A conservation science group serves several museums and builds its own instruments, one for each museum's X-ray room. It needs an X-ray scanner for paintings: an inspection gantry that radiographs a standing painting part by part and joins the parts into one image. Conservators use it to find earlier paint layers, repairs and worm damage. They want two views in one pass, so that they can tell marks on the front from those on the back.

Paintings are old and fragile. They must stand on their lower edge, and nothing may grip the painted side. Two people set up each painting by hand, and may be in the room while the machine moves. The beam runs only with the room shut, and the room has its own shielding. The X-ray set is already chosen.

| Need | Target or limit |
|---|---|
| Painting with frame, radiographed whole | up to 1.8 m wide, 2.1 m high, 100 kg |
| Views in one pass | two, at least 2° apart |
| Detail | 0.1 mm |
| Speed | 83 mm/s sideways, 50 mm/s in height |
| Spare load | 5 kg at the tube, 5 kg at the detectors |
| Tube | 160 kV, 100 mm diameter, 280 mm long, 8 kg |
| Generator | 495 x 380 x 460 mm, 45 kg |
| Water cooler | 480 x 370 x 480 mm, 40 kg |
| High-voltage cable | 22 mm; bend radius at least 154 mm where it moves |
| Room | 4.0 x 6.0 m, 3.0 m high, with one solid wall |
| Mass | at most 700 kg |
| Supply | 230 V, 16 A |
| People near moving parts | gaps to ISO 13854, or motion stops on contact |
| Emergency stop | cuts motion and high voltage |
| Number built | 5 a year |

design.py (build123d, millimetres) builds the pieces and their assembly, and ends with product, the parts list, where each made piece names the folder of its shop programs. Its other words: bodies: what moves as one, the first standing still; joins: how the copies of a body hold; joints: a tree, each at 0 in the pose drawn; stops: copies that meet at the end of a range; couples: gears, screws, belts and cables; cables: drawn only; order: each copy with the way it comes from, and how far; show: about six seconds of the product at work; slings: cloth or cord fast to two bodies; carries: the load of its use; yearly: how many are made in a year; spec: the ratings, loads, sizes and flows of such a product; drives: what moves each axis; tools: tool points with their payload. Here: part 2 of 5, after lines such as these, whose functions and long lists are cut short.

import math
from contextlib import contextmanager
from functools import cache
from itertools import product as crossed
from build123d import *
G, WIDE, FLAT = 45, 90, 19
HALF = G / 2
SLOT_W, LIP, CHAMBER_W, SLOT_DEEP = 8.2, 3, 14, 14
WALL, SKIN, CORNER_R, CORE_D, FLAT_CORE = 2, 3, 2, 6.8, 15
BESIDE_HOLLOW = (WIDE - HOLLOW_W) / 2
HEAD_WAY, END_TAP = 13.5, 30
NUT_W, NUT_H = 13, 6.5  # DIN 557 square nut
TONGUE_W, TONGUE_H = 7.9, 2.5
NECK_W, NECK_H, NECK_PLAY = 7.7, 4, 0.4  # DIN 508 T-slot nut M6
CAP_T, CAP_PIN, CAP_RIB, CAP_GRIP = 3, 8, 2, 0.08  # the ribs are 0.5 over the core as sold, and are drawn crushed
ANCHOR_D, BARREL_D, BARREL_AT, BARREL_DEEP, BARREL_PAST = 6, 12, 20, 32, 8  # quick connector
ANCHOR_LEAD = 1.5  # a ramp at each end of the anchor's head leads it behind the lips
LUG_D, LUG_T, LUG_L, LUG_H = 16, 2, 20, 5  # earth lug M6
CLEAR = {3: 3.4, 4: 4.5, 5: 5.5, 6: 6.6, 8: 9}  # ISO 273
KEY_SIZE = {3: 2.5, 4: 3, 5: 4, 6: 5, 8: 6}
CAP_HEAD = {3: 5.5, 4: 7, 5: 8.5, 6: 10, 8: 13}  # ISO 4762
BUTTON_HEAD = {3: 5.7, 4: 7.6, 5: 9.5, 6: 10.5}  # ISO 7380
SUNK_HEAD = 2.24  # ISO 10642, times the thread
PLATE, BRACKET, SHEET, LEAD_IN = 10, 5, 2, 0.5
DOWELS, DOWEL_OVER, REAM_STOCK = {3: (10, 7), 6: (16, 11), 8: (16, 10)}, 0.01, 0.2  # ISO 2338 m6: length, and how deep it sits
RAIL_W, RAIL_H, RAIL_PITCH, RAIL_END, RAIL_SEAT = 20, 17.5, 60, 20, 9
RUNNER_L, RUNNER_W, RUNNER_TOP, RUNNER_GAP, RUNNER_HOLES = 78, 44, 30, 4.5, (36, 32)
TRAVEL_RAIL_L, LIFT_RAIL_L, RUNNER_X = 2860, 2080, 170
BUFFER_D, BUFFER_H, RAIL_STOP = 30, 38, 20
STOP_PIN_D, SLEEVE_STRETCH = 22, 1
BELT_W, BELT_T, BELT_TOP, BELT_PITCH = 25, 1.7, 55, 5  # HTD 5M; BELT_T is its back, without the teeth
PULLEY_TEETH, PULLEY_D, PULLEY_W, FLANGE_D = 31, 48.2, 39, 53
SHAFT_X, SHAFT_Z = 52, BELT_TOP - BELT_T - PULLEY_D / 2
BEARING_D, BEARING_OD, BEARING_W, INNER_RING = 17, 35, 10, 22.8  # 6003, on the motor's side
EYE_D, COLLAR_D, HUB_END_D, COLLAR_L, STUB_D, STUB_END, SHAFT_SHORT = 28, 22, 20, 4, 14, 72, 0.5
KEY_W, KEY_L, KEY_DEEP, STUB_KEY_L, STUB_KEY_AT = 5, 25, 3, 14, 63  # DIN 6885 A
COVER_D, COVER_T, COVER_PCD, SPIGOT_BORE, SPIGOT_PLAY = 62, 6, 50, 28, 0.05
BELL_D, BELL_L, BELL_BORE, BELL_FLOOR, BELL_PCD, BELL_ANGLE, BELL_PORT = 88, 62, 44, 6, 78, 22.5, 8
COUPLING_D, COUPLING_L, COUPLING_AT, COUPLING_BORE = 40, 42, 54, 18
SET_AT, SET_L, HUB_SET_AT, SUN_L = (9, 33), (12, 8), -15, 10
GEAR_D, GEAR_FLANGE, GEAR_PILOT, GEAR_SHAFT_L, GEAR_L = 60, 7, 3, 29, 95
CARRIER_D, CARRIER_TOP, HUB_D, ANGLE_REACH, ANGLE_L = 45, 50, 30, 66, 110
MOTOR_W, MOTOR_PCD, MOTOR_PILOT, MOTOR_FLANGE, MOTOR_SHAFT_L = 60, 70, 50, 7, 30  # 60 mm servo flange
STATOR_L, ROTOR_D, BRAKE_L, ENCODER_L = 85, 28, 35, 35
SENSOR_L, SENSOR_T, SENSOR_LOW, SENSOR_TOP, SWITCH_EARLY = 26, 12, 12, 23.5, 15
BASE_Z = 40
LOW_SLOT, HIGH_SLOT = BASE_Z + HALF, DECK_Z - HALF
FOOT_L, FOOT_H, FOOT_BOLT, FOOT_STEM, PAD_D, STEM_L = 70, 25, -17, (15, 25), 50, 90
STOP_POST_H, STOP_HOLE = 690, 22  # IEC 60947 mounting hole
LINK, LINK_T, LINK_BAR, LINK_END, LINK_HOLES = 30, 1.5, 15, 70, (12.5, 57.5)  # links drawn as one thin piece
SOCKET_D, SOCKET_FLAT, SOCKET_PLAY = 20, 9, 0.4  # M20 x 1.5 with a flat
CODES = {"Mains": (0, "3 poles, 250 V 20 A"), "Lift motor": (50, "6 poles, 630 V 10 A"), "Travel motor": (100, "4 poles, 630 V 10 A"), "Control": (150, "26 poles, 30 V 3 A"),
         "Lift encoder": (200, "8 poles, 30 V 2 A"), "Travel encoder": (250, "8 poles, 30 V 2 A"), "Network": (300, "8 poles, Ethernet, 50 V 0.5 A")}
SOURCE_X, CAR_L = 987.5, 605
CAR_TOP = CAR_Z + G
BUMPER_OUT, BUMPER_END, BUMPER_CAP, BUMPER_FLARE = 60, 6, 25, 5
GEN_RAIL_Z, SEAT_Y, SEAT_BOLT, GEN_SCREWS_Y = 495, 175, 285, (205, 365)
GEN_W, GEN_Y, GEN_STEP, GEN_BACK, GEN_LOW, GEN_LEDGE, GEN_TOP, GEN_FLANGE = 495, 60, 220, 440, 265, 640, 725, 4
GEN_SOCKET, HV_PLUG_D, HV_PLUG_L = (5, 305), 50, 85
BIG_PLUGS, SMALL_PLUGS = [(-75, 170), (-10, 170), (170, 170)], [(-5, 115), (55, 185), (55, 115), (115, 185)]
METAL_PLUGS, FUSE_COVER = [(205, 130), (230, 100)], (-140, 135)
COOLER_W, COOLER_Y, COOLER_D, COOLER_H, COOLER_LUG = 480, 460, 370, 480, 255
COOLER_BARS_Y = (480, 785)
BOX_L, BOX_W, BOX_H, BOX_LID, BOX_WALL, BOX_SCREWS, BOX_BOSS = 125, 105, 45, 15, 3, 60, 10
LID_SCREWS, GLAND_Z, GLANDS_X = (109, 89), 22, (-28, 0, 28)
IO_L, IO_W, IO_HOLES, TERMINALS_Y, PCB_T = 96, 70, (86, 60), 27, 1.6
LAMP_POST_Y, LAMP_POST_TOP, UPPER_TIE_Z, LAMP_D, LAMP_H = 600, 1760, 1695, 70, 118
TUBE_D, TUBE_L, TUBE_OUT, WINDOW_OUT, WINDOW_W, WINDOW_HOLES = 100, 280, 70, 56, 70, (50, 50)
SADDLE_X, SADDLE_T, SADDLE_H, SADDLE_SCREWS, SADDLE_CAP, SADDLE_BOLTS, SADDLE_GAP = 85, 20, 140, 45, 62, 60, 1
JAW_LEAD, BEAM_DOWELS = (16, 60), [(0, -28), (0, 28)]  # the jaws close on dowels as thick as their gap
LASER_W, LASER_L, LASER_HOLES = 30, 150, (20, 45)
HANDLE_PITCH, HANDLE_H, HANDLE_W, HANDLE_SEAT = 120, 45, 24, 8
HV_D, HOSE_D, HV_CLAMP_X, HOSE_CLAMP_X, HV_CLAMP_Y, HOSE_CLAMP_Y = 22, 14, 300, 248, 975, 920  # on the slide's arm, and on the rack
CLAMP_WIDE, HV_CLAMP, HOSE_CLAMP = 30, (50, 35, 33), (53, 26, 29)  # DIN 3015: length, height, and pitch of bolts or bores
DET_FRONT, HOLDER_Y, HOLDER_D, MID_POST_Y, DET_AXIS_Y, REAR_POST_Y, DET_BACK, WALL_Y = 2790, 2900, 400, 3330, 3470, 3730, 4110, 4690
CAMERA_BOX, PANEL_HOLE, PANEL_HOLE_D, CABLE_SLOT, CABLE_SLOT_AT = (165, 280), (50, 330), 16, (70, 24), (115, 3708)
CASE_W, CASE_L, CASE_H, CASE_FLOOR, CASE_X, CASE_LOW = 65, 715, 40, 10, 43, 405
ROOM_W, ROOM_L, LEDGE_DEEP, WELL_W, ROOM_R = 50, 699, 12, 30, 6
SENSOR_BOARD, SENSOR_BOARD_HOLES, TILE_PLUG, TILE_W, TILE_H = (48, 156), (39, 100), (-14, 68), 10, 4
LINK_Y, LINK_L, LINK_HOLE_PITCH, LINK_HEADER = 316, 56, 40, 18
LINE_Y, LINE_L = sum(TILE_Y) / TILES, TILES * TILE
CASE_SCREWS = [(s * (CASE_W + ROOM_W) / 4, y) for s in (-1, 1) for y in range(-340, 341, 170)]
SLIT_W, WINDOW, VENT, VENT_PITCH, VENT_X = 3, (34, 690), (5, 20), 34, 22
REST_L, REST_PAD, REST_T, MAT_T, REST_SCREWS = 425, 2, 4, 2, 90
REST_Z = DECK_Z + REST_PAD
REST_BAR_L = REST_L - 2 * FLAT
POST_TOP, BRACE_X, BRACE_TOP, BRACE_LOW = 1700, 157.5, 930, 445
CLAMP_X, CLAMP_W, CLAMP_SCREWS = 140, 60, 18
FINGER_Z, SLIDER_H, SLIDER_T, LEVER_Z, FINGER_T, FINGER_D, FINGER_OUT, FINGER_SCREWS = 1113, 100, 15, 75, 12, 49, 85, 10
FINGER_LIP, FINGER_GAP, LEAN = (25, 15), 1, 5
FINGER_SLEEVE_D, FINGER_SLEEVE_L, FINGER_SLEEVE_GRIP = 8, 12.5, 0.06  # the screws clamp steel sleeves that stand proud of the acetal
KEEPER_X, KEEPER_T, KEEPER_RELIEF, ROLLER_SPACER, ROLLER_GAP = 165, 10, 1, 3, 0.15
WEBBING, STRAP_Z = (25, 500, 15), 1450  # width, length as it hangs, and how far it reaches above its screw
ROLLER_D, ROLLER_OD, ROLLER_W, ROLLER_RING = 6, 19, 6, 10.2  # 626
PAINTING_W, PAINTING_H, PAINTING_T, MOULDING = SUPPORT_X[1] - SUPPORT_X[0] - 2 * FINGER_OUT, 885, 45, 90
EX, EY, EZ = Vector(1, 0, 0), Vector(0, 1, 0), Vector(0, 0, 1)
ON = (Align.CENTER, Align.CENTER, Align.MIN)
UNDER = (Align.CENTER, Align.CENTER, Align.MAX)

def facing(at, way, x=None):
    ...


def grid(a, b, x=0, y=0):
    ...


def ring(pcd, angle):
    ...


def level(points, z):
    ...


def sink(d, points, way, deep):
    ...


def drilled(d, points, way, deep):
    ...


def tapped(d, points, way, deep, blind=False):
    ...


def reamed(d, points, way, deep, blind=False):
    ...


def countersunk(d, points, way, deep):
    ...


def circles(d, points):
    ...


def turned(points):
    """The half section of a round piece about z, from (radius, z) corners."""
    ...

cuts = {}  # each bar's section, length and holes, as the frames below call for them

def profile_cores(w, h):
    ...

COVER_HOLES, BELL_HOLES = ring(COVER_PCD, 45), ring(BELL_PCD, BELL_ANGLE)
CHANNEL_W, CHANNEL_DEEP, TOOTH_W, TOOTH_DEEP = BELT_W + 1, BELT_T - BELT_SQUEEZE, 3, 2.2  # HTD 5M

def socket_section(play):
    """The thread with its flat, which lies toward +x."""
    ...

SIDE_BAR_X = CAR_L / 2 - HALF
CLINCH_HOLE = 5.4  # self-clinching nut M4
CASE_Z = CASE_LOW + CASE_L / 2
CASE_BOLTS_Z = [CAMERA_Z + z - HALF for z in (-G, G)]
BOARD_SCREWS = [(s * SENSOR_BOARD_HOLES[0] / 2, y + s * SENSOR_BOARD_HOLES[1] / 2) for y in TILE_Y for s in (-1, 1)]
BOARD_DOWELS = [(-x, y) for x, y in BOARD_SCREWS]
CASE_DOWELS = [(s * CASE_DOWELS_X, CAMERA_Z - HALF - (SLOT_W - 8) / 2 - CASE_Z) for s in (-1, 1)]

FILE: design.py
LINK_SCREWS = [(s * SENSOR_BOARD_HOLES[0] / 2, LINK_Y + s * LINK_HOLE_PITCH / 2) for s in (-1, 1)]
LEDGE_Z, CASE_WALL, CASE_TAP, CASE_SOCKET_Z = CASE_H - LEDGE_DEEP, (CASE_L - ROOM_L) / 2, 10, 19


def make_camera_case():
    with BuildPart() as part:
        Box(CASE_W, CASE_L, CASE_H, align=ON)
        with BuildSketch(Plane.XY.offset(CASE_H)):
            RectangleRounded(ROOM_W, ROOM_L, ROOM_R)
        extrude(amount=-LEDGE_DEEP, mode=Mode.SUBTRACT)
        with BuildSketch(Plane.XY.offset(CASE_FLOOR)):
            RectangleRounded(WELL_W, ROOM_L, ROOM_R)
        extrude(amount=LEDGE_Z - CASE_FLOOR, mode=Mode.SUBTRACT)
        tapped(3, level(CASE_SCREWS, CASE_H), -EZ, CASE_TAP, blind=True)
        tapped(3, level(BOARD_SCREWS + LINK_SCREWS, LEDGE_Z), -EZ, CASE_TAP, blind=True)
        reamed(3, level(BOARD_DOWELS, LEDGE_Z), -EZ, DOWELS[3][1] + 1, blind=True)
        reamed(8, level(CASE_DOWELS, 0), EZ, DOWELS[8][1] + 1, blind=True)
        tapped(8, [(0, z - CASE_Z, 0) for z in CASE_BOLTS_Z], EZ, CASE_FLOOR)
        tapped(16, [(0, CASE_L / 2, CASE_SOCKET_Z)], -EY, CASE_WALL)
    return part.part


def make_slit_plate():
    with BuildPart() as part:
        with BuildSketch():
            Rectangle(CASE_W, CASE_L)
            with Locations((0, LINE_Y)):
                SlotCenterToCenter(LINE_L, SLIT_W, rotation=90, mode=Mode.SUBTRACT)
            circles(CLEAR[3], CASE_SCREWS)
        extrude(amount=SHEET)
    return part.part


def make_camera_front():
    with BuildPart() as part:
        with BuildSketch():
            Rectangle(CASE_W, CASE_L)
            RectangleRounded(*WINDOW, 2, mode=Mode.SUBTRACT)
            with GridLocations(2 * VENT_X, VENT_PITCH, 2, int(WINDOW[1] / VENT_PITCH)):
                SlotOverall(VENT[1], VENT[0], rotation=90, mode=Mode.SUBTRACT)
            circles(CLEAR[3], CASE_SCREWS)
        extrude(amount=SHEET)
    return part.part


SENSOR_BOARD_SCREWS = [(s * SENSOR_BOARD_HOLES[0] / 2, s * SENSOR_BOARD_HOLES[1] / 2) for s in (-1, 1)]
SENSOR_BOARD_DOWELS = [(-x, y) for x, y in SENSOR_BOARD_SCREWS]
BOARD_HOLE, BOARD_DOWEL_HOLE = 3.2, 3.05


def make_sensor_board():
    with BuildPart() as part:
        with BuildSketch():
            Rectangle(*SENSOR_BOARD)
            circles(BOARD_HOLE, SENSOR_BOARD_SCREWS)
            circles(BOARD_DOWEL_HOLE, SENSOR_BOARD_DOWELS)
        extrude(amount=PCB_T)
    return part.part


def make_terminal_board():
    return make_interlock_board()


def make_interlock_board():
    with BuildPart() as part:
        with BuildSketch():
            Rectangle(IO_L, IO_W)
            circles(BOARD_HOLE, grid(*IO_HOLES))
        extrude(amount=PCB_T)
    return part.part


# ---------------------------------------------------------------- painting holder
REST_BAR_Y = (HOLDER_D - G) / 2
REST_HOLES = grid(2 * REST_SCREWS, 2 * REST_BAR_Y)


def make_rest_plate():
    with BuildPart() as part:
        with BuildSketch():
            RectangleRounded(REST_L, HOLDER_D, 2)
            circles(CLEAR[8], grid(2 * BRACE_X, 2 * REST_BAR_Y) + [(-HALF, REST_BAR_Y), (HALF, REST_BAR_Y)])
        extrude(amount=REST_T)
        countersunk(4, level(REST_HOLES, REST_T), -EZ, REST_T)
    return part.part


def make_base_mat():
    with BuildPart() as part:
        with BuildSketch():
            RectangleRounded(REST_L - 4, HOLDER_D - 4, 2)
        extrude(amount=MAT_T)
    return part.part


def make_support_mat():
    """Notched round the posts; turned over, it serves the other support."""
    with BuildPart() as part:
        with BuildSketch():
            RectangleRounded(REST_L - 4, HOLDER_D - 4, 2)
            with Locations((-BRACE_X, -REST_BAR_Y), (-BRACE_X, REST_BAR_Y)):
                Rectangle(G + 2, G + 2, mode=Mode.SUBTRACT)
            with Locations((0, REST_BAR_Y)):
                Rectangle(WIDE + 2, G + 2, mode=Mode.SUBTRACT)
        extrude(amount=MAT_T)
    return part.part


GLIDE_W, GLIDE_WAIST, GLIDE_NECK = 20, 7.6, REST_PAD + LIP + LEAD_IN
GLIDE_HALF = [(TONGUE_W / 2 - LEAD_IN, -LIP), (TONGUE_W / 2, LEAD_IN - LIP), (TONGUE_W / 2, 0), (GLIDE_W / 2, 0), (GLIDE_W / 2, REST_PAD),
              (GLIDE_WAIST / 2, REST_PAD), (GLIDE_WAIST / 2, GLIDE_NECK), (NUT_W / 2, GLIDE_NECK), (NUT_W / 2, GLIDE_NECK + TONGUE_H)]


def make_glide():
    with BuildPart() as part:
        with BuildSketch(Plane.YZ):
            Polygon(*GLIDE_HALF, *[(-y, z) for y, z in reversed(GLIDE_HALF)], align=None)
        extrude(amount=REST_BAR_L / 2, both=True)
    return part.part


CLAMP_DROP, CLAMP_EDGE = REST_Z + HALF - HIGH_SLOT, 14


def make_rest_clamp():
    with BuildPart() as part:
        with BuildSketch():
            with Locations((0, -CLAMP_DROP / 2)):
                RectangleRounded(CLAMP_W, CLAMP_DROP + 2 * CLAMP_EDGE, 4)
            circles(CLEAR[6], [(-CLAMP_SCREWS, 0), (CLAMP_SCREWS, 0)])
            with Locations((0, -CLAMP_DROP)):
                Rectangle(NUT_W + NECK_PLAY, NECK_W + NECK_PLAY, mode=Mode.SUBTRACT)
        extrude(amount=BRACKET)
    return part.part


ROLLER_DROP = REST_Z + HALF - BASE_Z + ROLLER_GAP + ROLLER_OD / 2
KEEPER_L = round(ROLLER_DROP) + 2 * CLAMP_EDGE


def make_rest_keeper():
    """Its roller runs under the rear beam. One at each end keeps a support from tipping, and from jamming when it is pushed high up."""
    with BuildPart() as part:
        with Locations((0, CLAMP_EDGE, 0)):
            Box(CLAMP_W, KEEPER_L, KEEPER_T, align=(Align.CENTER, Align.MAX, Align.MIN))
        with Locations((0, -CLAMP_EDGE, 0)):
            Box(CLAMP_W, KEEPER_L, KEEPER_RELIEF, align=(Align.CENTER, Align.MAX, Align.MIN), mode=Mode.SUBTRACT)
        drilled(CLEAR[6], [(s * CLAMP_SCREWS, 0, 0) for s in (-1, 1)], EZ, KEEPER_T)
        tapped(6, [(0, -ROLLER_DROP, KEEPER_RELIEF)], EZ, KEEPER_T - KEEPER_RELIEF)
    return part.part


SLIDER_TAP, NECK_ROOM = 12, 1.5


def make_finger_slider():
    """Two tongues run in the post's slots; the lever goes through either hole, and its nut's neck lies in the groove."""
    with BuildPart() as part:
        Box(WIDE, SLIDER_H, SLIDER_T, align=(Align.CENTER, Align.MIN, Align.MIN))
        with Locations((-HALF, 0, 0), (HALF, 0, 0)):
            Box(NECK_W, SLIDER_H, TONGUE_H, align=(Align.CENTER, Align.MIN, Align.MAX))
        with Locations((0, LEVER_Z, NECK_ROOM)):
            Box(WIDE, NUT_W + NECK_PLAY, NECK_ROOM + TONGUE_H, align=UNDER, mode=Mode.SUBTRACT)
        drilled(CLEAR[6], [(x, LEVER_Z, SLIDER_T) for x in (-HALF, HALF)], -EZ, SLIDER_T + TONGUE_H)
        tapped(5, [(x, 0, SLIDER_T / 2) for x in (-FINGER_SCREWS, FINGER_SCREWS)], EY, SLIDER_TAP, blind=True)
    return part.part


def make_finger():
    """Its shoulder meets the side of the picture frame, and the frame leans back on its lip."""
    back, tip, root = SLIDER_T / 2 - FINGER_GAP, FINGER_OUT + FINGER_LIP[0], G + BRACKET
    with BuildPart() as part:
        with BuildSketch() as sketch:
            Polygon((-G, back - FINGER_D), (FINGER_OUT, back - FINGER_D), (FINGER_OUT, back), (tip, back), (tip, back + FINGER_LIP[1]), (root, back + FINGER_LIP[1]), (root, back), (-G, back), align=None)
            fillet(sketch.vertices().filter_by(lambda v: math.hypot(v.X - FINGER_OUT, v.Y - back) > 1), 4)
        extrude(amount=FINGER_T / 2, both=True)
        reamed(FINGER_SLEEVE_D, [(x, 0, FINGER_T / 2) for x in (-FINGER_SCREWS, FINGER_SCREWS)], -EZ, FINGER_T)
    return part.part


# ---------------------------------------------------------------- bought parts
def socket(af, top, deep):
    with Locations((0, 0, top)):
        Box(af, af / math.sqrt(3), deep, align=UNDER, mode=Mode.SUBTRACT)
        for turn in (60, 120):
            Box(af, af / math.sqrt(3), deep, rotation=(0, 0, turn), align=UNDER, mode=Mode.SUBTRACT)


def make_cap_screw(d, length):
    with BuildPart() as part:
        Cylinder(d / 2, length, align=UNDER)
        Cylinder(CAP_HEAD[d] / 2, d, align=ON)
        socket(KEY_SIZE[d], d, d / 2)
    return part.part


def make_button_screw(d, length):
    with BuildPart() as part:
        Cylinder(d / 2, length, align=UNDER)
        Cone(BUTTON_HEAD[d] / 2, 0.55 * d, 0.55 * d, align=ON)
        socket(0.6 * d, 0.55 * d, 0.35 * d)
    return part.part


def make_sunk_screw(d, length):
    with BuildPart() as part:
        Cylinder(d / 2, length, align=UNDER)
        Cone(d / 2, SUNK_HEAD * d / 2, (SUNK_HEAD - 1) * d / 2, align=UNDER)
        socket(0.6 * d, 0, 0.35 * d)
    return part.part


def make_set_screw(d, length):
    with BuildPart() as part:
        Cylinder(d / 2, length, align=UNDER)
        socket(d / 2, 0, 0.6 * d)
    return part.part


def make_hex_nut(d, af, high):
    with BuildPart() as part:
        with BuildSketch():
            RegularPolygon(af / 2, 6, major_radius=False)
            circles(d, [(0, 0)])
        extrude(amount=high)
    return part.part


def make_slot_nut(d):
    with BuildPart() as part:
        Box(NUT_W, NUT_W, NUT_H, align=UNDER)
        Hole(d / 2)
    return part.part


def make_t_slot_nut():
    with BuildPart() as part:
        Box(NUT_W, NUT_W, NUT_H, align=UNDER)
        Box(NUT_W, NECK_W, NECK_H, align=ON)
        chamfer(part.faces().filter_by(Axis.X).edges(), LEAD_IN)
        Hole(3)
    return part.part


def make_dowel(d):
    r, c, length = (d + DOWEL_OVER) / 2, d / 10, DOWELS[d][0]
    half = turned([(0, 0), (r - c, 0), (r, c), (r, length - c), (r - c, length), (0, length)])
    with BuildPart() as part:
        revolve(half, Axis.Z)
    return part.part


DIAMOND_D, DIAMOND_LAND, DIAMOND_W = 5.99, 1, 4  # its head is g6, with the lands of DIN 6321 C


def make_diamond_pin():
    """Its head is relieved toward y, and bears only on a land at each side."""
    (length, deep), shank, r = DOWELS[6], (6 + DOWEL_OVER) / 2, DIAMOND_D / 2
    half = turned([(0, 0), (shank - LEAD_IN, 0), (shank, LEAD_IN), (shank, deep - LEAD_IN), (shank - LEAD_IN, deep), (r, deep + LEAD_IN), (r, length - 2 * LEAD_IN), (r - 2 * LEAD_IN, length), (0, length)])
    with BuildPart() as part:
        revolve(half, Axis.Z)
        with BuildSketch(Plane.XY.offset(deep)):
            Circle(DIAMOND_D)
            side = [(r, -DIAMOND_LAND / 2), (r, DIAMOND_LAND / 2), (0, DIAMOND_W / 2)]
            Polygon(*side, *[(-x, -y) for x, y in side], align=None, mode=Mode.SUBTRACT)
        extrude(amount=length - deep, mode=Mode.SUBTRACT)
    return part.part


def make_finger_sleeve():
    r, bore, c = (FINGER_SLEEVE_D + FINGER_SLEEVE_GRIP) / 2, CLEAR[5] / 2, LEAD_IN / 2
    half = turned([(bore, 0), (r - c, 0), (r, LEAD_IN), (r, FINGER_SLEEVE_L - LEAD_IN), (r - c, FINGER_SLEEVE_L), (bore, FINGER_SLEEVE_L)])
    with BuildPart() as part:
        revolve(half, Axis.Z)
    return part.part


def make_clinch_nut():
    with BuildPart() as part:
        Cylinder(7.9 / 2, 2, align=ON)
        Cylinder(CLINCH_HOLE / 2, 0.9, align=UNDER)
        Hole(2)
    return part.part


def make_connector():
    """The anchor: its shank slides in a bar's core, and its head lies behind the lips of the other bar's slot, which runs along x."""
    with BuildPart() as part:
        Cylinder(ANCHOR_D / 2, LIP + BARREL_AT + BARREL_PAST, align=UNDER)
        Box(NUT_W, NUT_W, NUT_H, align=ON)
        chamfer(part.edges().filter_by(Axis.Y).group_by(Axis.Z)[0], ANCHOR_LEAD)
    return part.part


def make_connector_barrel():
    """It sits across the bar, and the cone screw in it draws the anchor tight."""
    with BuildPart() as part:
        with Locations((0, 0, -BARREL_PAST)):
            Cylinder(BARREL_D / 2 - SPIGOT_PLAY, BARREL_PAST + HALF - LEAD_IN, align=ON)
        chamfer(part.edges().sort_by(Axis.Z)[0], LEAD_IN)
        Cylinder(ANCHOR_D / 2, BARREL_D, rotation=(0, 90, 0), mode=Mode.SUBTRACT)
        socket(KEY_SIZE[6], HALF - LEAD_IN, 5)
    return part.part


def make_end_cap(w, h):
    """Its pins have ribs, which crush in the bar's cores."""
    with BuildPart() as part:
        with BuildSketch():
            RectangleRounded(w, h, CORNER_R)
        extrude(amount=CAP_T)
        with Locations(*profile_cores(w, h)):
            Cylinder((CORE_D + CAP_GRIP) / 2, CAP_PIN, align=UNDER)
        chamfer(part.edges().group_by(Axis.Z)[0], LEAD_IN)
        with Locations(*profile_cores(w, h)):
            with GridLocations(CORE_D / 2 + CAP_RIB, CORE_D / 2 + CAP_RIB, 2, 2):
                Box(CORE_D / 2, CORE_D / 2, CAP_PIN, align=UNDER, mode=Mode.SUBTRACT)
    return part.part


def make_earth_lug():
    with BuildPart() as part:
        Cylinder(LUG_D / 2, LUG_T, align=ON)
        with Locations((LUG_L, 0, 0)):
            Box(LUG_L + 1 - LUG_D / 2, 9, LUG_H, align=(Align.MAX, Align.CENTER, Align.MIN))
        Hole(CLEAR[6] / 2)
    return part.part


def make_cable_clip():
    with BuildPart() as part:
        Box(12, 20, 10, align=ON)
        Box(12, SLOT_W, LIP, align=UNDER)
        with Locations((0, 0, 5.5)):
            Box(12, 14, 6, mode=Mode.SUBTRACT)
    return part.part


def make_levelling_foot():
    half = turned([(0, 0), (PAD_D / 2, 0), (PAD_D / 2, 5), (9, 17), (9, 24), (5, 24), (5, STEM_L), (0, STEM_L)])
    with BuildPart() as part:
        revolve(half, Axis.Z)
    return part.part


STUD_L = 11


def make_buffer():
    return make_ring(STOP_PIN_D - SLEEVE_STRETCH, BUFFER_D, BUFFER_H)


def make_handle():
    with BuildPart() as part:
        with BuildSketch(Plane.XZ) as side:
            Trapezoid(HANDLE_PITCH + 30, HANDLE_H, 78, align=(Align.CENTER, Align.MIN))
            fillet(side.vertices().group_by(Axis.Y)[-1], 14)
            Trapezoid(HANDLE_PITCH - 22, HANDLE_H - 13, 84, align=(Align.CENTER, Align.MIN), mode=Mode.SUBTRACT)
        extrude(amount=HANDLE_W / 2, both=True)
        feet = [(s * HANDLE_PITCH / 2, 0) for s in (-1, 1)]
        sink(CLEAR[6], level(feet, 0), EZ, HANDLE_SEAT)
        sink(11, level(feet, HANDLE_SEAT), EZ, HANDLE_H)
    return part.part


def make_lever(stud):
    with BuildPart() as part:
        Cylinder(3, stud, align=UNDER)
        Cylinder(9, 30, align=ON)
        with BuildSketch(Plane.XZ):
            Polygon((0, 18), (70, 36), (70, 43), (0, 29), align=None)
        extrude(amount=5, both=True)
    return part.part


RAIL_HALF = [(RAIL_W / 2, 0), (RAIL_W / 2, 7), (RAIL_W / 2 - 2.5, 9.5), (RAIL_W / 2 - 2.5, 11), (RAIL_W / 2, 13.5), (RAIL_W / 2, RAIL_H)]


def rail(length):
    holes = [(x, 0, RAIL_H) for x in range(RAIL_END, length, RAIL_PITCH)]
    with BuildPart() as part:
        with BuildSketch(Plane.YZ):
            Polygon(*RAIL_HALF, *[(-y, z) for y, z in reversed(RAIL_HALF)], align=None)
        extrude(amount=length)
        sink(6, holes, -EZ, RAIL_H)
        sink(9.5, holes, -EZ, RAIL_H - RAIL_SEAT)
    return part.part


def make_travel_rail():
    return rail(TRAVEL_RAIL_L)


def make_lift_rail():
    return rail(LIFT_RAIL_L)


RUNNER_TAP = 8


def make_runner():
    way = [(y + 0.05, z + 0.05 * (z == RAIL_H)) for y, z in RAIL_HALF]
    with BuildPart() as part:
        with BuildSketch(Plane.YZ):
            with Locations((0, RUNNER_GAP)):
                Rectangle(RUNNER_W, RUNNER_TOP - RUNNER_GAP, align=(Align.CENTER, Align.MIN))
            Polygon(*way, *[(-y, z) for y, z in reversed(way)], align=None, mode=Mode.SUBTRACT)
        extrude(amount=RUNNER_L / 2, both=True)
        sink(5, level(grid(*RUNNER_HOLES), RUNNER_TOP), -EZ, RUNNER_TAP)
    return part.part


def make_ring(bore, outside, width):
    with BuildPart() as part:
        Cylinder(outside / 2, width, align=ON)
        Hole(bore / 2)
    return part.part


def make_key(length):
    with BuildPart() as part:
        with BuildSketch():
            SlotOverall(length, KEY_W)
        extrude(amount=KEY_W)
    return part.part


def keyway(bore, deep):
    Box(bore / 2 + KEY_W - KEY_DEEP + 0.3, KEY_W, deep, align=(Align.MIN, Align.CENTER, Align.MIN), mode=Mode.SUBTRACT)


def make_pulley():
    face = BELT_W + 2
    with BuildPart() as part:
        with BuildSketch():
            Circle(PULLEY_D / 2)
            with PolarLocations(PULLEY_D / 2 - 0.6, PULLEY_TEETH):
                Circle(TOOTH_W / 2, mode=Mode.SUBTRACT)
        extrude(amount=face / 2, both=True)
        with Locations((0, 0, face / 2 + 0.75), (0, 0, -face / 2 - 0.75)):
            Cylinder(FLANGE_D / 2, 1.5)
        Cylinder(15, PULLEY_W - 2)
        Cylinder(HUB_END_D / 2, PULLEY_W)
        Hole(BEARING_D / 2)
        with Locations((0, 0, -PULLEY_W / 2)):
            keyway(BEARING_D, PULLEY_W)
    return part.part


def make_belt(beam):
    # An open length with an end in each clamp and teeth 2.1 high; its back is drawn as a closed loop
    with BuildPart() as part:
        with BuildSketch(Plane.XZ):
            SlotCenterToCenter(beam + 2 * SHAFT_X, PULLEY_D + 2 * BELT_T)
            SlotCenterToCenter(beam + 2 * SHAFT_X, PULLEY_D, mode=Mode.SUBTRACT)
        extrude(amount=BELT_W / 2, both=True)
    return part.part


def make_coupling():
    with BuildPart() as part:
        Cylinder(COUPLING_D / 2, COUPLING_L, align=ON)
        for z in (0, COUPLING_L - COUPLING_BORE):
            sink(STUB_D, [(0, 0, z)], EZ, COUPLING_BORE)
            with Locations((0, 0, z)):
                keyway(STUB_D, COUPLING_BORE)
        sink(5, [(0, 0, z) for z in SET_AT], -EY, COUPLING_D)
    return part.part


MOTOR_HOLES, ADAPTER_L, MOTOR_TAP = ring(MOTOR_PCD, 45), 25, 12


def motor_seat(angled):
    """Where the motor's flange lies on the gearbox."""
    return facing((ANGLE_L, 0, ANGLE_REACH), EX, EZ) if angled else Pos(0, 0, GEAR_L)


def make_gearbox(angled):
    seat = motor_seat(angled)
    with BuildPart() as part:
        Cylinder((BELL_BORE - SPIGOT_PLAY) / 2, GEAR_PILOT, align=UNDER)
        Cylinder(BELL_D / 2, GEAR_FLANGE, align=ON)
        Cylinder(GEAR_D / 2 - 1, ANGLE_REACH + 5, align=ON)
        if angled:
            with Locations((0, 0, ANGLE_REACH)):
                Box(GEAR_D, GEAR_D, GEAR_D)
            with Locations(seat):
                Cylinder(GEAR_D / 2 - 1, ANGLE_L, align=UNDER)
        with Locations(seat):
            Box(MOTOR_W, MOTOR_W, ADAPTER_L, align=UNDER)
            Cylinder(MOTOR_PILOT / 2, GEAR_PILOT + 1, align=UNDER, mode=Mode.SUBTRACT)
            Cylinder(HUB_D / 2 + 0.5, ANGLE_L + 5 if angled else GEAR_L - CARRIER_TOP, align=UNDER, mode=Mode.SUBTRACT)
            with Locations(*MOTOR_HOLES):
                Cylinder(2.5, MOTOR_TAP, align=UNDER, mode=Mode.SUBTRACT)
            sink(BELL_PORT, [(0, 0, HUB_SET_AT)], -EY, MOTOR_W)
        sink(BEARING_D + 0.1, [(0, 0, -GEAR_PILOT)], EZ, CARRIER_TOP)
        sink(CARRIER_D + 1, [(0, 0, 19.9)], EZ, CARRIER_TOP - 19.8)
        if angled:
            sink(HUB_D + 3, [(0, 0, CARRIER_TOP)], EZ, ANGLE_REACH - CARRIER_TOP)
        sink(CLEAR[5], level([(y, x) if angled else (x, y) for x, y in BELL_HOLES], 0), EZ, GEAR_FLANGE)
    return part.part


BEVEL_R, BEVEL_TIP, BEVEL_GAP = HUB_D / 2, 4, 0.2  # the pitch cones of the angle stage


def make_gear_output(angled):
    sun = [(HUB_D / 2 + 0.5, CARRIER_TOP), (HUB_D / 2 + 0.5, CARRIER_TOP - SUN_L), (0, CARRIER_TOP - SUN_L)]
    bevel = [(ANGLE_REACH - CARRIER_TOP, CARRIER_TOP), (BEVEL_TIP, ANGLE_REACH - BEVEL_TIP), (0, ANGLE_REACH - BEVEL_TIP)]
    half = turned([(0, -GEAR_SHAFT_L), (STUB_D / 2, -GEAR_SHAFT_L), (STUB_D / 2, -GEAR_PILOT), (BEARING_D / 2, -GEAR_PILOT), (BEARING_D / 2, 20), (CARRIER_D / 2, 20), (CARRIER_D / 2, CARRIER_TOP), *(bevel if angled else sun)])
    with BuildPart() as part:
        revolve(half, Axis.Z)
        with Locations((0, 0, 2 - GEAR_SHAFT_L)):
            Box(STUB_D / 2 + KEY_W - KEY_DEEP, KEY_W, STUB_KEY_L, align=(Align.MIN, Align.CENTER, Align.MIN))
    return part.part


def make_gear_input(angled):
    """The sun shaft with its keyed hub, measured from the motor's flange."""
    apex, sun = BEVEL_GAP - ANGLE_L, CARRIER_TOP - SUN_L - GEAR_L + 0.5
    half = turned([(0, -7), (HUB_D / 2, -7), *([(BEVEL_R, apex + BEVEL_R), (BEVEL_TIP, apex + BEVEL_TIP), (0, apex + BEVEL_TIP)] if angled else [(HUB_D / 2, sun), (0, sun)])])
    with BuildPart() as part:
        revolve(half, Axis.Z)
        sink(STUB_D, [(0, 0, 0)], -EZ, MOTOR_SHAFT_L)
        with Locations((0, 0, -MOTOR_SHAFT_L)):
            keyway(STUB_D, MOTOR_SHAFT_L)
        sink(5, [(0, 0, HUB_SET_AT)], -EY, HUB_D)
    return part.part


def motor_section():
    with BuildSketch() as section:
        Rectangle(MOTOR_W, MOTOR_W)
        with GridLocations(MOTOR_W, MOTOR_W, 2, 2):
            Rectangle(21, 21, mode=Mode.SUBTRACT)
    return section.sketch


def make_stator():
    section = motor_section()
    with BuildPart() as part:
        extrude(section, amount=STATOR_L)
        Box(MOTOR_W, MOTOR_W, MOTOR_FLANGE, align=ON)
        Cylinder(MOTOR_PILOT / 2, GEAR_PILOT, align=UNDER)
        with Locations((0, -MOTOR_W / 2 - 6, STATOR_L - 20)):
            Box(24, 12, 26)
        Hole((STUB_D + 0.1) / 2)
        sink(ROTOR_D + 1, [(0, 0, 19.9)], EZ, STATOR_L - 34.8)
        sink(CLEAR[5], level(MOTOR_HOLES, 0), EZ, MOTOR_FLANGE)
    return part.part


def make_rotor(braked):
    r, end = STUB_D / 2, STATOR_L + BRAKE_L * braked + 15
    half = turned([(0, -MOTOR_SHAFT_L), (r, -MOTOR_SHAFT_L), (r, 20), (ROTOR_D / 2, 20), (ROTOR_D / 2, STATOR_L - 15), (r, STATOR_L - 15), (r, end), (0, end)])
    with BuildPart() as part:
        revolve(half, Axis.Z)
        with Locations((0, 0, 2 - MOTOR_SHAFT_L)):
            Box(r + KEY_W - KEY_DEEP, KEY_W, STUB_KEY_L, align=(Align.MIN, Align.CENTER, Align.MIN))
    return part.part


def make_brake():
    section = motor_section()
    with BuildPart() as part:
        extrude(section, amount=BRAKE_L)
        Hole((STUB_D + 1) / 2)
    return part.part


def make_encoder():
    section = motor_section()
    with BuildPart() as part:
        extrude(section, amount=ENCODER_L)
        with Locations((0, -MOTOR_W / 2 - 5, ENCODER_L / 2)):
            Box(20, 10, 22)
        sink(STUB_D + 1, [(0, 0, 0)], EZ, 16)
    return part.part


def make_limit_switch():
    with BuildPart() as part:
        with Locations((0, -SENSOR_LOW, 0)):
            Box(SENSOR_L, SENSOR_LOW + SENSOR_TOP, SENSOR_T, align=(Align.CENTER, Align.MIN, Align.MIN))
        with Locations((-8, 0, 0), (8, 0, 0)):
            Box(6, TONGUE_W, TONGUE_H, align=UNDER)
        Hole(CLEAR[5] / 2)
    return part.part


def make_chain(w, h, r, fixed, moving, outer_end):
    """The fixed run lies along y = -r and the moving run along y = r; the bend is on the -x side."""
    # The end brackets' combs, to which the cables are tied, are left off
    bends = round(math.pi * r / LINK)
    along = [Location((x, -r), 180) for x in range(LINK // 2, fixed - LINK_END - LINK // 2, LINK)] + [Location((x, r), 0) for x in range(LINK // 2, moving - LINK_END - LINK // 2, LINK)]
    arc = [Rot(0, 0, 180 * (k + 0.5) / bends) * Pos(0, r) for k in range(bends)]
    seams = [Location((x, s * r)) for s, run in ((-1, fixed), (1, moving)) for x in range(0, run - LINK_END, LINK)] + [Rot(0, 0, 180 * k / bends) * Pos(0, r) for k in range(1, bends)]
    ends = [(fixed, -r - (h - LINK_T) / 2), (moving, r + (h - LINK_T) / 2 * (1 if outer_end else -1))]
    with BuildSketch() as cheek:
        Circle(r + h / 2)
        Circle(r - h / 2, mode=Mode.SUBTRACT)
        Rectangle(2 * r, 4 * r, align=(Align.MIN, Align.CENTER), mode=Mode.SUBTRACT)
        for s, run in ((-1, fixed), (1, moving)):
            with Locations((0, s * r)):
                Rectangle(run, h, align=(Align.MIN, Align.CENTER))
        with Locations(*[at * Pos(0, s * h / 2) for at in seams for s in (-1, 1)]):
            Rectangle(3, 0.7 * h, mode=Mode.SUBTRACT)
    with BuildPart() as end:
        Box(LINK_END, LINK_T, w - 2 * LINK_T, align=(Align.MAX, Align.CENTER, Align.CENTER))
        sink(CLEAR[5], [(-x, -LINK_T, 0) for x in LINK_HOLES], EY, 2 * LINK_T)
    left, right = (extrude(Pos(0, 0, s * w / 2) * cheek.sketch, amount=LINK_T, dir=EZ * -s) for s in (-1, 1))
    rung = Box(LINK_BAR, LINK_T, w - 2 * LINK_T)
    return left.fuse(right, *[at * Pos(0, s * (h / 2 - LINK_T)) * rung for at in along + arc for s in (-1, 1)], *[Pos(x, y) * end.part for x, y in ends], glue=True)


def make_safety_edge(length, over=0):
    """A rubber switching edge on a T foot, which slides into a slot; it stands out along x, and reaches over past its foot's end."""
    end, nose_r = length + over - BUMPER_END, HALF - 1.5
    with BuildPart() as part:
        with BuildSketch():
            Rectangle(LIP, TONGUE_W, align=(Align.MAX, Align.CENTER))
            with Locations((-LIP, 0)):
                Rectangle(TONGUE_H, NUT_W, align=(Align.MAX, Align.CENTER))
        extrude(amount=length)
        with BuildSketch(Plane.XY.offset(BUMPER_END)) as nose:
            Polygon((0, -HALF), (18, -HALF), (18, -18), (BUMPER_OUT, -nose_r), (BUMPER_OUT, nose_r), (18, 18), (18, HALF), (0, HALF), align=None)
            fillet(nose.vertices().group_by(Axis.X)[-1], 17)
        extrude(amount=end - BUMPER_END)
        with BuildSketch(Plane.XY.offset(BUMPER_END), Plane.XY.offset(end - BUMPER_CAP)) as caps:
            Rectangle(BUMPER_OUT + BUMPER_FLARE, G + BUMPER_FLARE, align=(Align.MIN, Align.CENTER))
            fillet(caps.vertices().group_by(Axis.X)[-1], 20)
        extrude(amount=BUMPER_CAP)
    return part.part


BUTTON_L, SOCKET_REACH, PLUG_L = 50, 18, 66


def make_stop_button():
    half = turned([(0, -BUTTON_L), (10, -BUTTON_L), (10, -14), (STOP_HOLE / 2, -14), (STOP_HOLE / 2, 0), (15, 0), (15, 7), (11, 7), (11, 14), (20, 16), (20, 25), (14, 30), (0, 30)])
    with BuildPart() as part:
        revolve(half, Axis.Z)
    return part.part


INSERT_D, INSERT_L, CODE_W, CODE_H, CODE_PLAY = 15, 10, 3, 1.5, 0.2

def make_panel_socket(kind):
    # Its contacts are left off
    section = socket_section(0)
    with BuildPart() as part:
        extrude(section, amount=-SOCKET_REACH)
        Cylinder(14, 3, align=ON)
        Cylinder(SOCKET_D / 2, SOCKET_REACH, align=ON)
        sink(INSERT_D + CODE_PLAY, [(0, 0, SOCKET_REACH)], -EZ, INSERT_L + CODE_PLAY)
        with Locations(Pos(0, 0, SOCKET_REACH) * Rot(0, 0, CODES[kind][0]) * Pos(INSERT_D / 2, 0)):
            Box(2 * CODE_H, CODE_W, INSERT_L + CODE_PLAY, align=UNDER)
    return part.part


def make_cable_plug(kind):
    r, nose = SOCKET_D / 2, SOCKET_REACH - INSERT_L
    half = turned([(r, 4), (13, 4), (13, 26), (11, 28), (11, 58), (8, PLUG_L), (0, PLUG_L), (0, nose), (INSERT_D / 2, nose), (INSERT_D / 2, SOCKET_REACH), (r, SOCKET_REACH)])
    with BuildPart() as part:
        revolve(half, Axis.Z)
        with Locations(Pos(0, 0, SOCKET_REACH) * Rot(0, 0, CODES[kind][0]) * Pos(INSERT_D / 2, 0)):
            Box(2 * CODE_H + CODE_PLAY, CODE_W + CODE_PLAY, INSERT_L, align=UNDER, mode=Mode.SUBTRACT)
    return part.part


CAMERA_SOCKET_L, CAMERA_PLUG_Z, CAMERA_PLUG_OUT = 14, 30, 42


def make_camera_socket():
    with BuildPart() as part:
        with BuildSketch():
            RegularPolygon(9.5, 6, major_radius=False)
        extrude(amount=3)
        Cylinder(8, CASE_WALL, align=UNDER)
        Cylinder(6, CAMERA_SOCKET_L, align=ON)
    return part.part


def make_camera_plug():
    """Angled; its cable leaves along x."""
    with BuildPart() as part:
        with Locations((0, 0, 5)):
            Cylinder(8, CAMERA_PLUG_Z + 2, align=ON)
        with Locations(facing((0, 0, CAMERA_PLUG_Z), EX)):
            Cylinder(6, CAMERA_PLUG_OUT, align=ON)
        sink(12, [(0, 0, 0)], EZ, CAMERA_SOCKET_L)
    return part.part


RESET_L = 30


def make_reset_button():
    half = turned([(0, -RESET_L), (6.5, -RESET_L), (6.5, -10), (8, -10), (8, 0), (12, 0), (12, 6), (9, 6), (9, 12), (0, 12)])
    with BuildPart() as part:
        revolve(half, Axis.Z)
    return part.part


def block_clamp(size, d, bores, bolt, bolts):
    """Its bores run along y."""
    # The two halves and the cover plate are drawn as one
    length, high, _ = size
    with BuildPart() as part:
        Box(length, CLAMP_WIDE, high, align=ON)
        sink(d, [(x, -CLAMP_WIDE / 2, high / 2) for x in bores], EY, CLAMP_WIDE)
        sink(CLEAR[bolt], [(x, 0, 0) for x in bolts], EZ, high)
    return part.part


HV_CLAMP_BOLTS, HOSE_BORES = (-HV_CLAMP[2] / 2, HV_CLAMP[2] / 2), (-HOSE_CLAMP[2] / 2, HOSE_CLAMP[2] / 2)


def make_cable_clamp():
    return block_clamp(HV_CLAMP, HV_D, [0], 6, HV_CLAMP_BOLTS)


def make_hose_clamp():
    return block_clamp(HOSE_CLAMP, HOSE_D, HOSE_BORES, 8, [0])


PLUG_THREAD = 10


def make_round_plug(d, high, thread):
    r = d / 2
    half = turned([(0, -PLUG_THREAD), (thread / 2, -PLUG_THREAD), (thread / 2, 0), (r, 0), (r, 0.4 * high), (0.8 * r, 0.45 * high), (0.8 * r, 0.75 * high), (0.9 * r, 0.8 * high), (0.9 * r, 0.9 * high), (0.45 * r, high), (0, high)])
    with BuildPart() as part:
        revolve(half, Axis.Z)
    return part.part


def make_hv_plug():
    # Its long rubber cone is left off
    r = HV_PLUG_D / 2
    half = turned([(0, -2 * PLUG_THREAD), (18, -2 * PLUG_THREAD), (18, 0), (r + 5, 0), (r + 5, 10), (r, 10), (r, HV_PLUG_L - 3), (r - 3, HV_PLUG_L), (0, HV_PLUG_L)])
    with BuildPart() as part:
        revolve(half, Axis.Z)
    return part.part


def make_gland(bore):
    with BuildPart() as part:
        with BuildSketch():
            RegularPolygon(9.5, 6, major_radius=False)
        extrude(amount=19)
        Cylinder(8, 8, align=UNDER)
        Cylinder(8, 25, align=ON)
        Hole(bore / 2)
    return part.part


def make_blanking_plug():
    with BuildPart() as part:
        Cylinder(10, 3, align=ON)
        Cylinder(8, 8, align=UNDER)
    return part.part


def make_grommet(hole, wall, bore):
    r, lip = hole / 2, 1
    half = turned([(bore / 2, 2), (r + 2, 2), (r + 2, 0), (r, 0), (r, -wall), (r + lip, -wall), (r - lip, -wall - 2), (bore / 2, -wall - 2)])
    with BuildPart() as part:
        revolve(half, Axis.Z)
    return part.part


def make_slot_grommet():
    (length, width), wall = CABLE_SLOT, 2
    with BuildPart() as part:
        for low, high, out in ((0, PLATE, 0), (PLATE, wall, wall), (-wall, wall, wall / 2)):
            with BuildSketch(Plane.XY.offset(low)):
                SlotOverall(length + 2 * out, width + 2 * out)
                SlotOverall(length - 2 * wall, width - 2 * wall, mode=Mode.SUBTRACT)
            extrude(amount=high)
    return part.part


def make_signal_lamp():
    r = LAMP_D / 2
    half = turned([(0, -STUD_L), (4, -STUD_L), (4, 0), (r, 0), (r, 12), (r - 2, 12), (r - 2, LAMP_H - 8), (r, LAMP_H - 8), (r, LAMP_H), (0, LAMP_H)])
    with BuildPart() as part:
        revolve(half, Axis.Z)
    return part.part


def make_box():
    with BuildPart() as part:
        with BuildSketch():
            RectangleRounded(BOX_L, BOX_W, 5)
        extrude(amount=BOX_H)
        with BuildSketch(Plane.XY.offset(BOX_WALL)):
            Rectangle(BOX_L - 2 * BOX_WALL, BOX_W - 2 * BOX_WALL)
            with GridLocations(*LID_SCREWS, 2, 2):
                Rectangle(11, 11, mode=Mode.SUBTRACT)
        extrude(amount=BOX_H, mode=Mode.SUBTRACT)
        with GridLocations(*IO_HOLES, 2, 2):
            Cylinder(4, BOX_BOSS + BOX_WALL, align=ON)
        sink(3, level(grid(*IO_HOLES), BOX_WALL + BOX_BOSS), -EZ, BOX_BOSS)
        sink(4, level(grid(*LID_SCREWS), BOX_H), -EZ, 12)
        sink(CLEAR[5], [(s * BOX_SCREWS / 2, 0, 0) for s in (-1, 1)], EZ, BOX_WALL)
        sink(16, [(x, -BOX_W / 2, GLAND_Z) for x in GLANDS_X], EY, BOX_W)
    return part.part


def make_box_lid():
    with BuildPart() as part:
        with BuildSketch():
            RectangleRounded(BOX_L, BOX_W, 5)
        extrude(amount=BOX_LID)
        with BuildSketch():
            Rectangle(BOX_L - 2 * BOX_WALL, BOX_W - 2 * BOX_WALL)
            with GridLocations(*LID_SCREWS, 2, 2):
                Rectangle(11, 11, mode=Mode.SUBTRACT)
        extrude(amount=BOX_LID - BOX_WALL, mode=Mode.SUBTRACT)
        sink(CLEAR[4], level(grid(*LID_SCREWS), 0), EZ, BOX_LID)
        sink(8, level(grid(*LID_SCREWS), BOX_LID), -EZ, BOX_LID - 8)
    return part.part


SEAT_TOP, SEAM = GEN_RAIL_Z + WIDE, 1.5
GEN_PLUGS, PLUG_SIZES = [(BIG_PLUGS, 28), (SMALL_PLUGS, 16), (METAL_PLUGS, 12)], [(46, 80), (28, 60), (20, 70)]


def make_generator():
    side = GEN_W / 2
    with BuildPart() as part:
        with BuildSketch(Plane.YZ):
            Polygon((GEN_Y, GEN_LOW), (GEN_BACK, GEN_LOW), (GEN_BACK, GEN_TOP), (GEN_STEP, GEN_TOP), (GEN_STEP, GEN_LEDGE), (GEN_Y, GEN_LEDGE), align=None)
        extrude(amount=side, both=True)
        fillet(part.edges().filter_by(Axis.X), 3)
        with BuildSketch(Plane.XY.offset(SEAT_TOP)):
            with Locations((0, sum(GEN_SCREWS_Y) / 2)):
                RectangleRounded(CAR_L - 10, GEN_SCREWS_Y[1] - GEN_SCREWS_Y[0] + 50, 15)
            circles(CLEAR[8], [(s * SIDE_BAR_X, y) for s in (-1, 1) for y in GEN_SCREWS_Y])
        extrude(amount=GEN_FLANGE)
        for s in (-1, 1):
            with BuildSketch(Plane.YZ.offset(s * (side - 15))):
                with Locations((GEN_STEP + 90, GEN_TOP)):
                    RectangleRounded(140, 80, 22)
                    RectangleRounded(120, 60, 12, mode=Mode.SUBTRACT)
            extrude(amount=5, both=True)
            with Locations(*[facing((s * side, y, z), EX * s) for y in (GEN_STEP + 15, GEN_BACK - 60) for z in range(GEN_LOW + 30, GEN_RAIL_Z, 60)]):
                Cylinder(4, 2, align=ON)
        with Locations(*[facing((s * (side - 25), y, z), -EY) for s in (-1, 0, 1) for y, z in ((GEN_Y, GEN_LEDGE - 12), (GEN_STEP, GEN_TOP - 35))]):
            Cylinder(4, 2, align=ON)
        with Locations(*level(grid(GEN_W - 30, GEN_STEP - GEN_Y - 30, 0, (GEN_Y + GEN_STEP) / 2), GEN_LEDGE)):
            Cylinder(4, 2, align=ON)
        with BuildSketch(Plane.XY.offset(GEN_LEDGE)):
            with Locations((0, (GEN_Y + GEN_STEP) / 2)):
                Rectangle(GEN_W - 10, GEN_STEP - GEN_Y - 10)
                Rectangle(GEN_W - 10 - 2 * SEAM, GEN_STEP - GEN_Y - 10 - 2 * SEAM, mode=Mode.SUBTRACT)
        extrude(amount=-SEAM, mode=Mode.SUBTRACT)
        with Locations((*FUSE_COVER, GEN_LEDGE)):
            Box(70, 80, 8, align=ON)
            Box(45, 55, 22, align=ON)
        for points, thread in GEN_PLUGS:
            sink(thread, level(points, GEN_LEDGE), -EZ, PLUG_THREAD + 2)
        sink(36, [(*GEN_SOCKET, GEN_TOP)], -EZ, 2 * PLUG_THREAD + 2)
    return part.part


COOLER_Z = CAR_TOP + G
COOLER_SCREWS = [(s * COOLER_LUG, y + HALF) for s in (-1, 1) for y in COOLER_BARS_Y]
COOLER_PORTS = (-150, -100)


def make_cooler():
    side, top, mid = COOLER_W / 2, COOLER_Z + COOLER_H, COOLER_Y + COOLER_D / 2
    with BuildPart() as part:
        with BuildSketch(Plane.XY.offset(COOLER_Z)):
            with Locations((0, mid)):
                RectangleRounded(COOLER_W, COOLER_D, 4)
        extrude(amount=COOLER_H)
        with BuildSketch(Plane.XY.offset(COOLER_Z)):
            with Locations(*COOLER_SCREWS):
                Rectangle(34, 40)
            circles(CLEAR[8], COOLER_SCREWS)
        extrude(amount=GEN_FLANGE)
        with Locations((-side, mid + 20, top - 85)):
            with Locations((-18, 0, 0), (-18, -55, 0)):
                Box(36, 40, 70)
        with BuildSketch(Plane.YZ.offset(-side)):
            with Locations((mid, COOLER_Z + COOLER_H / 2)):
                Rectangle(COOLER_D - 20, COOLER_H - 20)
                Rectangle(COOLER_D - 20 - 2 * SEAM, COOLER_H - 20 - 2 * SEAM, mode=Mode.SUBTRACT)
            with Locations((mid - 140, top - 230)):
                SlotOverall(110, 24, rotation=90)  # sight glass
        extrude(amount=SEAM, mode=Mode.SUBTRACT)
        with Locations(facing((-side, mid + 105, top - 55), -EX, EY)):  # switch panel
            Box(120, 70, 2, align=ON)
            with Locations((-35, 0), (35, 0)):
                Box(22, 30, 10, align=ON)
        with Locations(facing((-side, mid + 110, top - 280), -EX)):  # pressure gauge
            Cylinder(27, 16, align=ON)
            with Locations((0, 0, 16)):
                Cylinder(23, 3, align=UNDER, mode=Mode.SUBTRACT)
        with Locations(facing((-side, mid - 45, top - 200), -EX)):  # pressure knob
            Cylinder(22, 8, align=ON)
            Cylinder(17, 30, align=ON)
        with Locations(*[facing((x, COOLER_Y + COOLER_D, top - 80), EY) for x in COOLER_PORTS]):
            Cylinder(10, 28, align=ON)
        for grille, rows in ((facing((85, mid, top), EZ, EX), 11), (facing((85, COOLER_Y + COOLER_D, COOLER_Z + 180), EY, EX), 10)):
            with Locations(grille):
                with GridLocations(27, 27, 10, rows):
                    Box(20, 20, 25, align=UNDER, mode=Mode.SUBTRACT)
    return part.part


WINDOW_TAP, TUBE_PORTS, PORT_L, PIN_HOLE, PIN_DEEP = 12, [(-14, -38), (14, -38)], 15, 6.05, 6


def make_tube():
    """Along x, with its window toward z and the high-voltage socket at +x. Window and back have locating holes, the second at the back a slot."""
    with BuildPart() as part:
        Cylinder(TUBE_D / 2, TUBE_L, rotation=(0, 90, 0))
        Box(WINDOW_W, WINDOW_W, WINDOW_OUT, align=ON)
        sink(20, [(0, 0, WINDOW_OUT)], -EZ, 10)
        sink(5, level(grid(*WINDOW_HOLES), WINDOW_OUT), -EZ, WINDOW_TAP)
        sink(PIN_HOLE, level(BEAM_DOWELS, WINDOW_OUT), -EZ, PIN_DEEP)
        with BuildSketch(Plane.XY.offset(-TUBE_D / 2 - 1)):
            with Locations((-SADDLE_X, 0)):
                Circle(PIN_HOLE / 2)
            with Locations((SADDLE_X, 0)):
                SlotCenterToCenter(3, PIN_HOLE)
        extrude(amount=PIN_DEEP + 1, mode=Mode.SUBTRACT)
        sink(36, [(TUBE_L / 2, 0, 0)], -EX, 2 * PLUG_THREAD + 2)
        with Locations(*[facing((TUBE_L / 2, -high, out), EX) for out, high in TUBE_PORTS]):
            Cylinder(HOSE_D / 2, PORT_L, align=ON)
    return part.part


def make_laser():
    with BuildPart() as part:
        Box(LASER_W, LASER_L, LASER_W, align=(Align.CENTER, Align.MIN, Align.MIN))
        chamfer(part.edges().filter_by(Axis.Y), 2)
        sink(12, [(0, LASER_L, LASER_W / 2)], -EY, 6)
        sink(CLEAR[4], [(0, y, 0) for y in LASER_HOLES], EZ, LASER_W)
        sink(8, [(0, y, 8) for y in LASER_HOLES], EZ, LASER_W)
    return part.part


def make_slab(w, h, t):
    with BuildPart() as part:
        Box(w, h, t, align=ON)
    return part.part


def make_camera_window():
    with BuildPart() as part:
        with BuildSketch():
            RectangleRounded(WINDOW[0] - 0.6, WINDOW[1] - 0.6, 2)
        extrude(amount=1)
    return part.part


def make_camera_link():
    with BuildPart() as part:
        with BuildSketch():
            RectangleRounded(SENSOR_BOARD[0], LINK_L, ROOM_R)
            circles(BOARD_HOLE, [(x, y - LINK_Y) for x, y in LINK_SCREWS])
        extrude(amount=PCB_T)
        with Locations((0, -8, PCB_T)):
            Box(17, 17, 2, align=ON)
        with Locations((0, LINK_HEADER, PCB_T)):
            Box(14, 5, 4, align=(Align.CENTER, Align.MAX, Align.MIN))
    return part.part


def make_painting_strap():
    # Drawn as it hangs, folded in half; its buckle is left off
    width, length, above = WEBBING
    with BuildPart() as part:
        with Locations((0, above, 0)):
            Box(width, length, SHEET, align=(Align.CENTER, Align.MAX, Align.MIN))
        sink(CLEAR[6], [(0, 0, SHEET)], -EZ, SHEET)
    return part.part


def make_picture_frame():
    with BuildPart() as part:
        for inset, width, high in ((0, MOULDING, PAINTING_T - 20), (0, 38, PAINTING_T - 6), (8, 20, PAINTING_T), (MOULDING - 22, 12, PAINTING_T - 13)):
            with BuildSketch():
                Rectangle(PAINTING_W - 2 * inset, PAINTING_H - 2 * inset)
                Rectangle(PAINTING_W - 2 * (inset + width), PAINTING_H - 2 * (inset + width), mode=Mode.SUBTRACT)
            extrude(amount=high)
        Box(PAINTING_W - 2 * MOULDING + 20, PAINTING_H - 2 * MOULDING + 20, 18, align=ON, mode=Mode.SUBTRACT)
    return part.part


# ---------------------------------------------------------------- putting it together
# The frames below are built in the order of assembly. Each copy is noted with its place, its body and its way in.
places, bodies, joins, order = {}, {"frame": []}, [], []
joints, stops, couples, drives, cords = [], [], [], [], []
bars, slid_in, HANDS = {}, {}, {-1: "Left", 1: "Right"}
here = {"body": "frame", "steps": order, "frame": Location()}


@contextmanager
def using(**changes):
    before = {key: here[key] for key in changes}
    here.update(changes)
    yield
    here.update(before)


def spot(point):
    return (here["frame"] * Pos(Vector(point))).position


def heading(way):
    return spot(way) - spot((0, 0, 0))


def plain(vector):
    return tuple(round(v, 3) + 0.0 for v in vector)


def copy_of(piece, where, body=None):
    places.setdefault(piece, []).append(here["frame"] * where)
    name = f"{piece}-{len(places[piece])}"
    bodies.setdefault(body or here["body"], []).append(name)
    return name


def step(names, way=None, travel=30):
    here["steps"].append({"put": names} if way is None else {"put": names, "from": plain(heading(way)), "travel": travel})


def round_a_corner(*moves):
    """What was put last has no straight way in; the moves lead from its place outward."""
    here["steps"][-1] = {"put": here["steps"][-1]["put"], "path": [plain(heading(move)) for move in moves]}


def put(piece, where, way=None, travel=30, body=None):
    name = copy_of(piece, where, body)
    step([name], way, travel)
    return name


def put_all(piece, wheres, way, travel=30):
    names = [copy_of(piece, where) for where in wheres]
    step(names, way, travel)
    return names


@contextmanager
def bench(name, way, travel=30):
    """What is put inside is built aside, and then goes in as one."""
    benches.append(name)
    group = {"group": f"{name} {benches.count(name)}", "steps": []}
    with using(steps=group["steps"]):
        yield
    here["steps"].append(group)
    step(["@" + group["group"]], way, travel)


benches = []


def bar(piece, low, high, along, way=None, travel=30, slot=None, flip=None):
    """A slot profile that fills the box between two corners. slot: the side on which a flat profile is open; flip: the axis about which it is turned round."""
    low, high = Vector(low), Vector(high)
    wide, narrow = sorted((e for e in (EX, EY, EZ) if e != along), key=lambda e: -round((high - low).dot(e)))
    length = round((high - low).dot(along), 3)
    where = facing((low + high) / 2 - along * (length / 2), along, wide if slot is None else slot.cross(along))
    if flip:
        where = Pos((low + high) / 2) * Rot(*(flip * 180)) * Pos((low + high) / -2) * where
    cut = cuts.setdefault(piece, ((round((high - low).dot(wide)), round((high - low).dot(narrow))), length, {}))
    assert cut[1] == length, piece
    with using(frame=Location()):
        name = put(piece, where, way, travel)
    bars[name] = (low, high, along, where)
    return name


def cut_of(name):
    return cuts[name.rpartition("-")[0]]


def bore(name, d, at, way, deep):
    back = bars[name][3].inverse()
    start = (back * Pos(at)).position
    cut_of(name)[2].setdefault((d, plain((back * Pos(at + way)).position - start), deep), set()).add(plain(start))


def end_of(name, way):
    low, high, along, _ = bars[name]
    return (low + high) / 2 + way * ((high - low).dot(along) / 2)


def cores(name, way, pick=None, tap=True):
    """The cores at one end of a bar; of four, two that lie across from each other are used."""
    where, end = bars[name][3], end_of(name, way)
    points = sorted(((where * Pos(x, y)).position - where.position + end for x, y in profile_cores(*cut_of(name)[0])), key=plain)
    for p in points * tap:
        bore(name, "M8", p, -way, END_TAP)
    return [points[k] for k in pick or ((0, 3) if len(points) == 4 else range(len(points)))]


def screws(kind, d, length, points, way, travel=None):
    """Screws whose heads bear at the points, and which come from that way."""
    return put_all(f"{kind} screw M{d}x{length}", [facing(p, way) for p in points], way, travel or length + 10)


def through(name, points, way, length):
    """Bolts whose heads sink into the slot on that side of a bar; the points lie on its other side.

    Across a wide bar the heads sink past the hollow and bear on the core next to the joint, so that the thin walls stay unloaded
    """
    low, high, _, _ = bars[name]
    thick = round(abs((high - low).dot(way)))
    grip, passed = (BESIDE_HOLLOW, BESIDE_HOLLOW) if thick == WIDE else (thick - SLOT_DEEP, LIP)
    points = [Vector(p) for p in points]
    for p in points:
        bore(name, BOLT_D, p + way * thick, -way, thick)
        bore(name, HEAD_WAY, p + way * thick, -way, passed + 1)
    with using(frame=Location()):
        return screws("Cap", 8, length, [p + way * grip for p in points], way, length + thick - grip + 5)


BOLT_D, BUTT_BOLT = CLEAR[8], {FLAT: 25, G: 55, WIDE: 55}


def butt(name, host, way, pick=None, between=0):
    """A bar's end, on that way, is bolted through the bar that it meets."""
    thick = round(abs((bars[host][1] - bars[host][0]).dot(way)))
    return through(host, [p + way * between for p in cores(name, way, pick)], way, BUTT_BOLT[thick])


def connectors(name, way, side, slot):
    """Quick connectors in one end of a bar. Their anchors slide slack along that slot; the barrels are then tightened from that side, or from the nearer of two."""
    for p in cores(name, way, tap=False):
        out = side if (p - end_of(name, way)).dot(side) > -1 else -side
        centre = p - way * BARREL_AT
        bore(name, BARREL_D, centre + out * HALF, -out, BARREL_DEEP)
        put("Connector barrel", facing(centre, out, way), out, G)
        put("Connector", facing(p + way * LIP, way, slot), way, G)


def in_slot(host, piece, where, body=None):
    """It slides into the bar's slot before the bar is fitted."""
    name = copy_of(piece, where, body)
    slid_in.setdefault(host, []).append(name)
    return name


def nuts(host, d, points, out, body=None):
    along = here["frame"].inverse() * Pos(spot((0, 0, 0)) + bars[host][2])
    return [in_slot(host, f"Slot nut M{d}", facing(Vector(p) - out * LIP, out, along.position), body) for p in points]


def fix(host, kind, d, length, points, out, grip):
    """Screws through a piece of that grip, into nuts in the bar's slot; the points lie on the bar's face."""
    nuts(host, d, points, out)
    return screws(kind, d, length, [Vector(p) + out * grip for p in points], out)


def lap(name, host, points, out, between=0, length=40):
    """A bar that lies on another is bolted through, into nuts in the other's slot."""
    nuts(host, 8, points, out)
    return through(name, [Vector(p) + out * between for p in points], out, length)


def cap(name, way):
    w, h = cut_of(name)[0]
    where = bars[name][3]
    across = (where * Pos(EX)).position - where.position
    lid = put(f"End cap {w}x{h}", facing(end_of(name, way), way, across), way, 15)
    joins.append([lid, name, "press"])
    return lid


def dowels(host, d, points, out):
    """Pins pressed into reamed holes; the points lie on the host's face."""
    length, deep = DOWELS[d]
    joins.extend([pin, host, "press"] for pin in put_all(f"Dowel {d}x{length}", [facing(Vector(p) - out * deep, out) for p in points], out, length))


def glued(piece, wheres, way, host):
    joins.extend([name, host, "glue"] for name in put_all(piece, wheres, way))
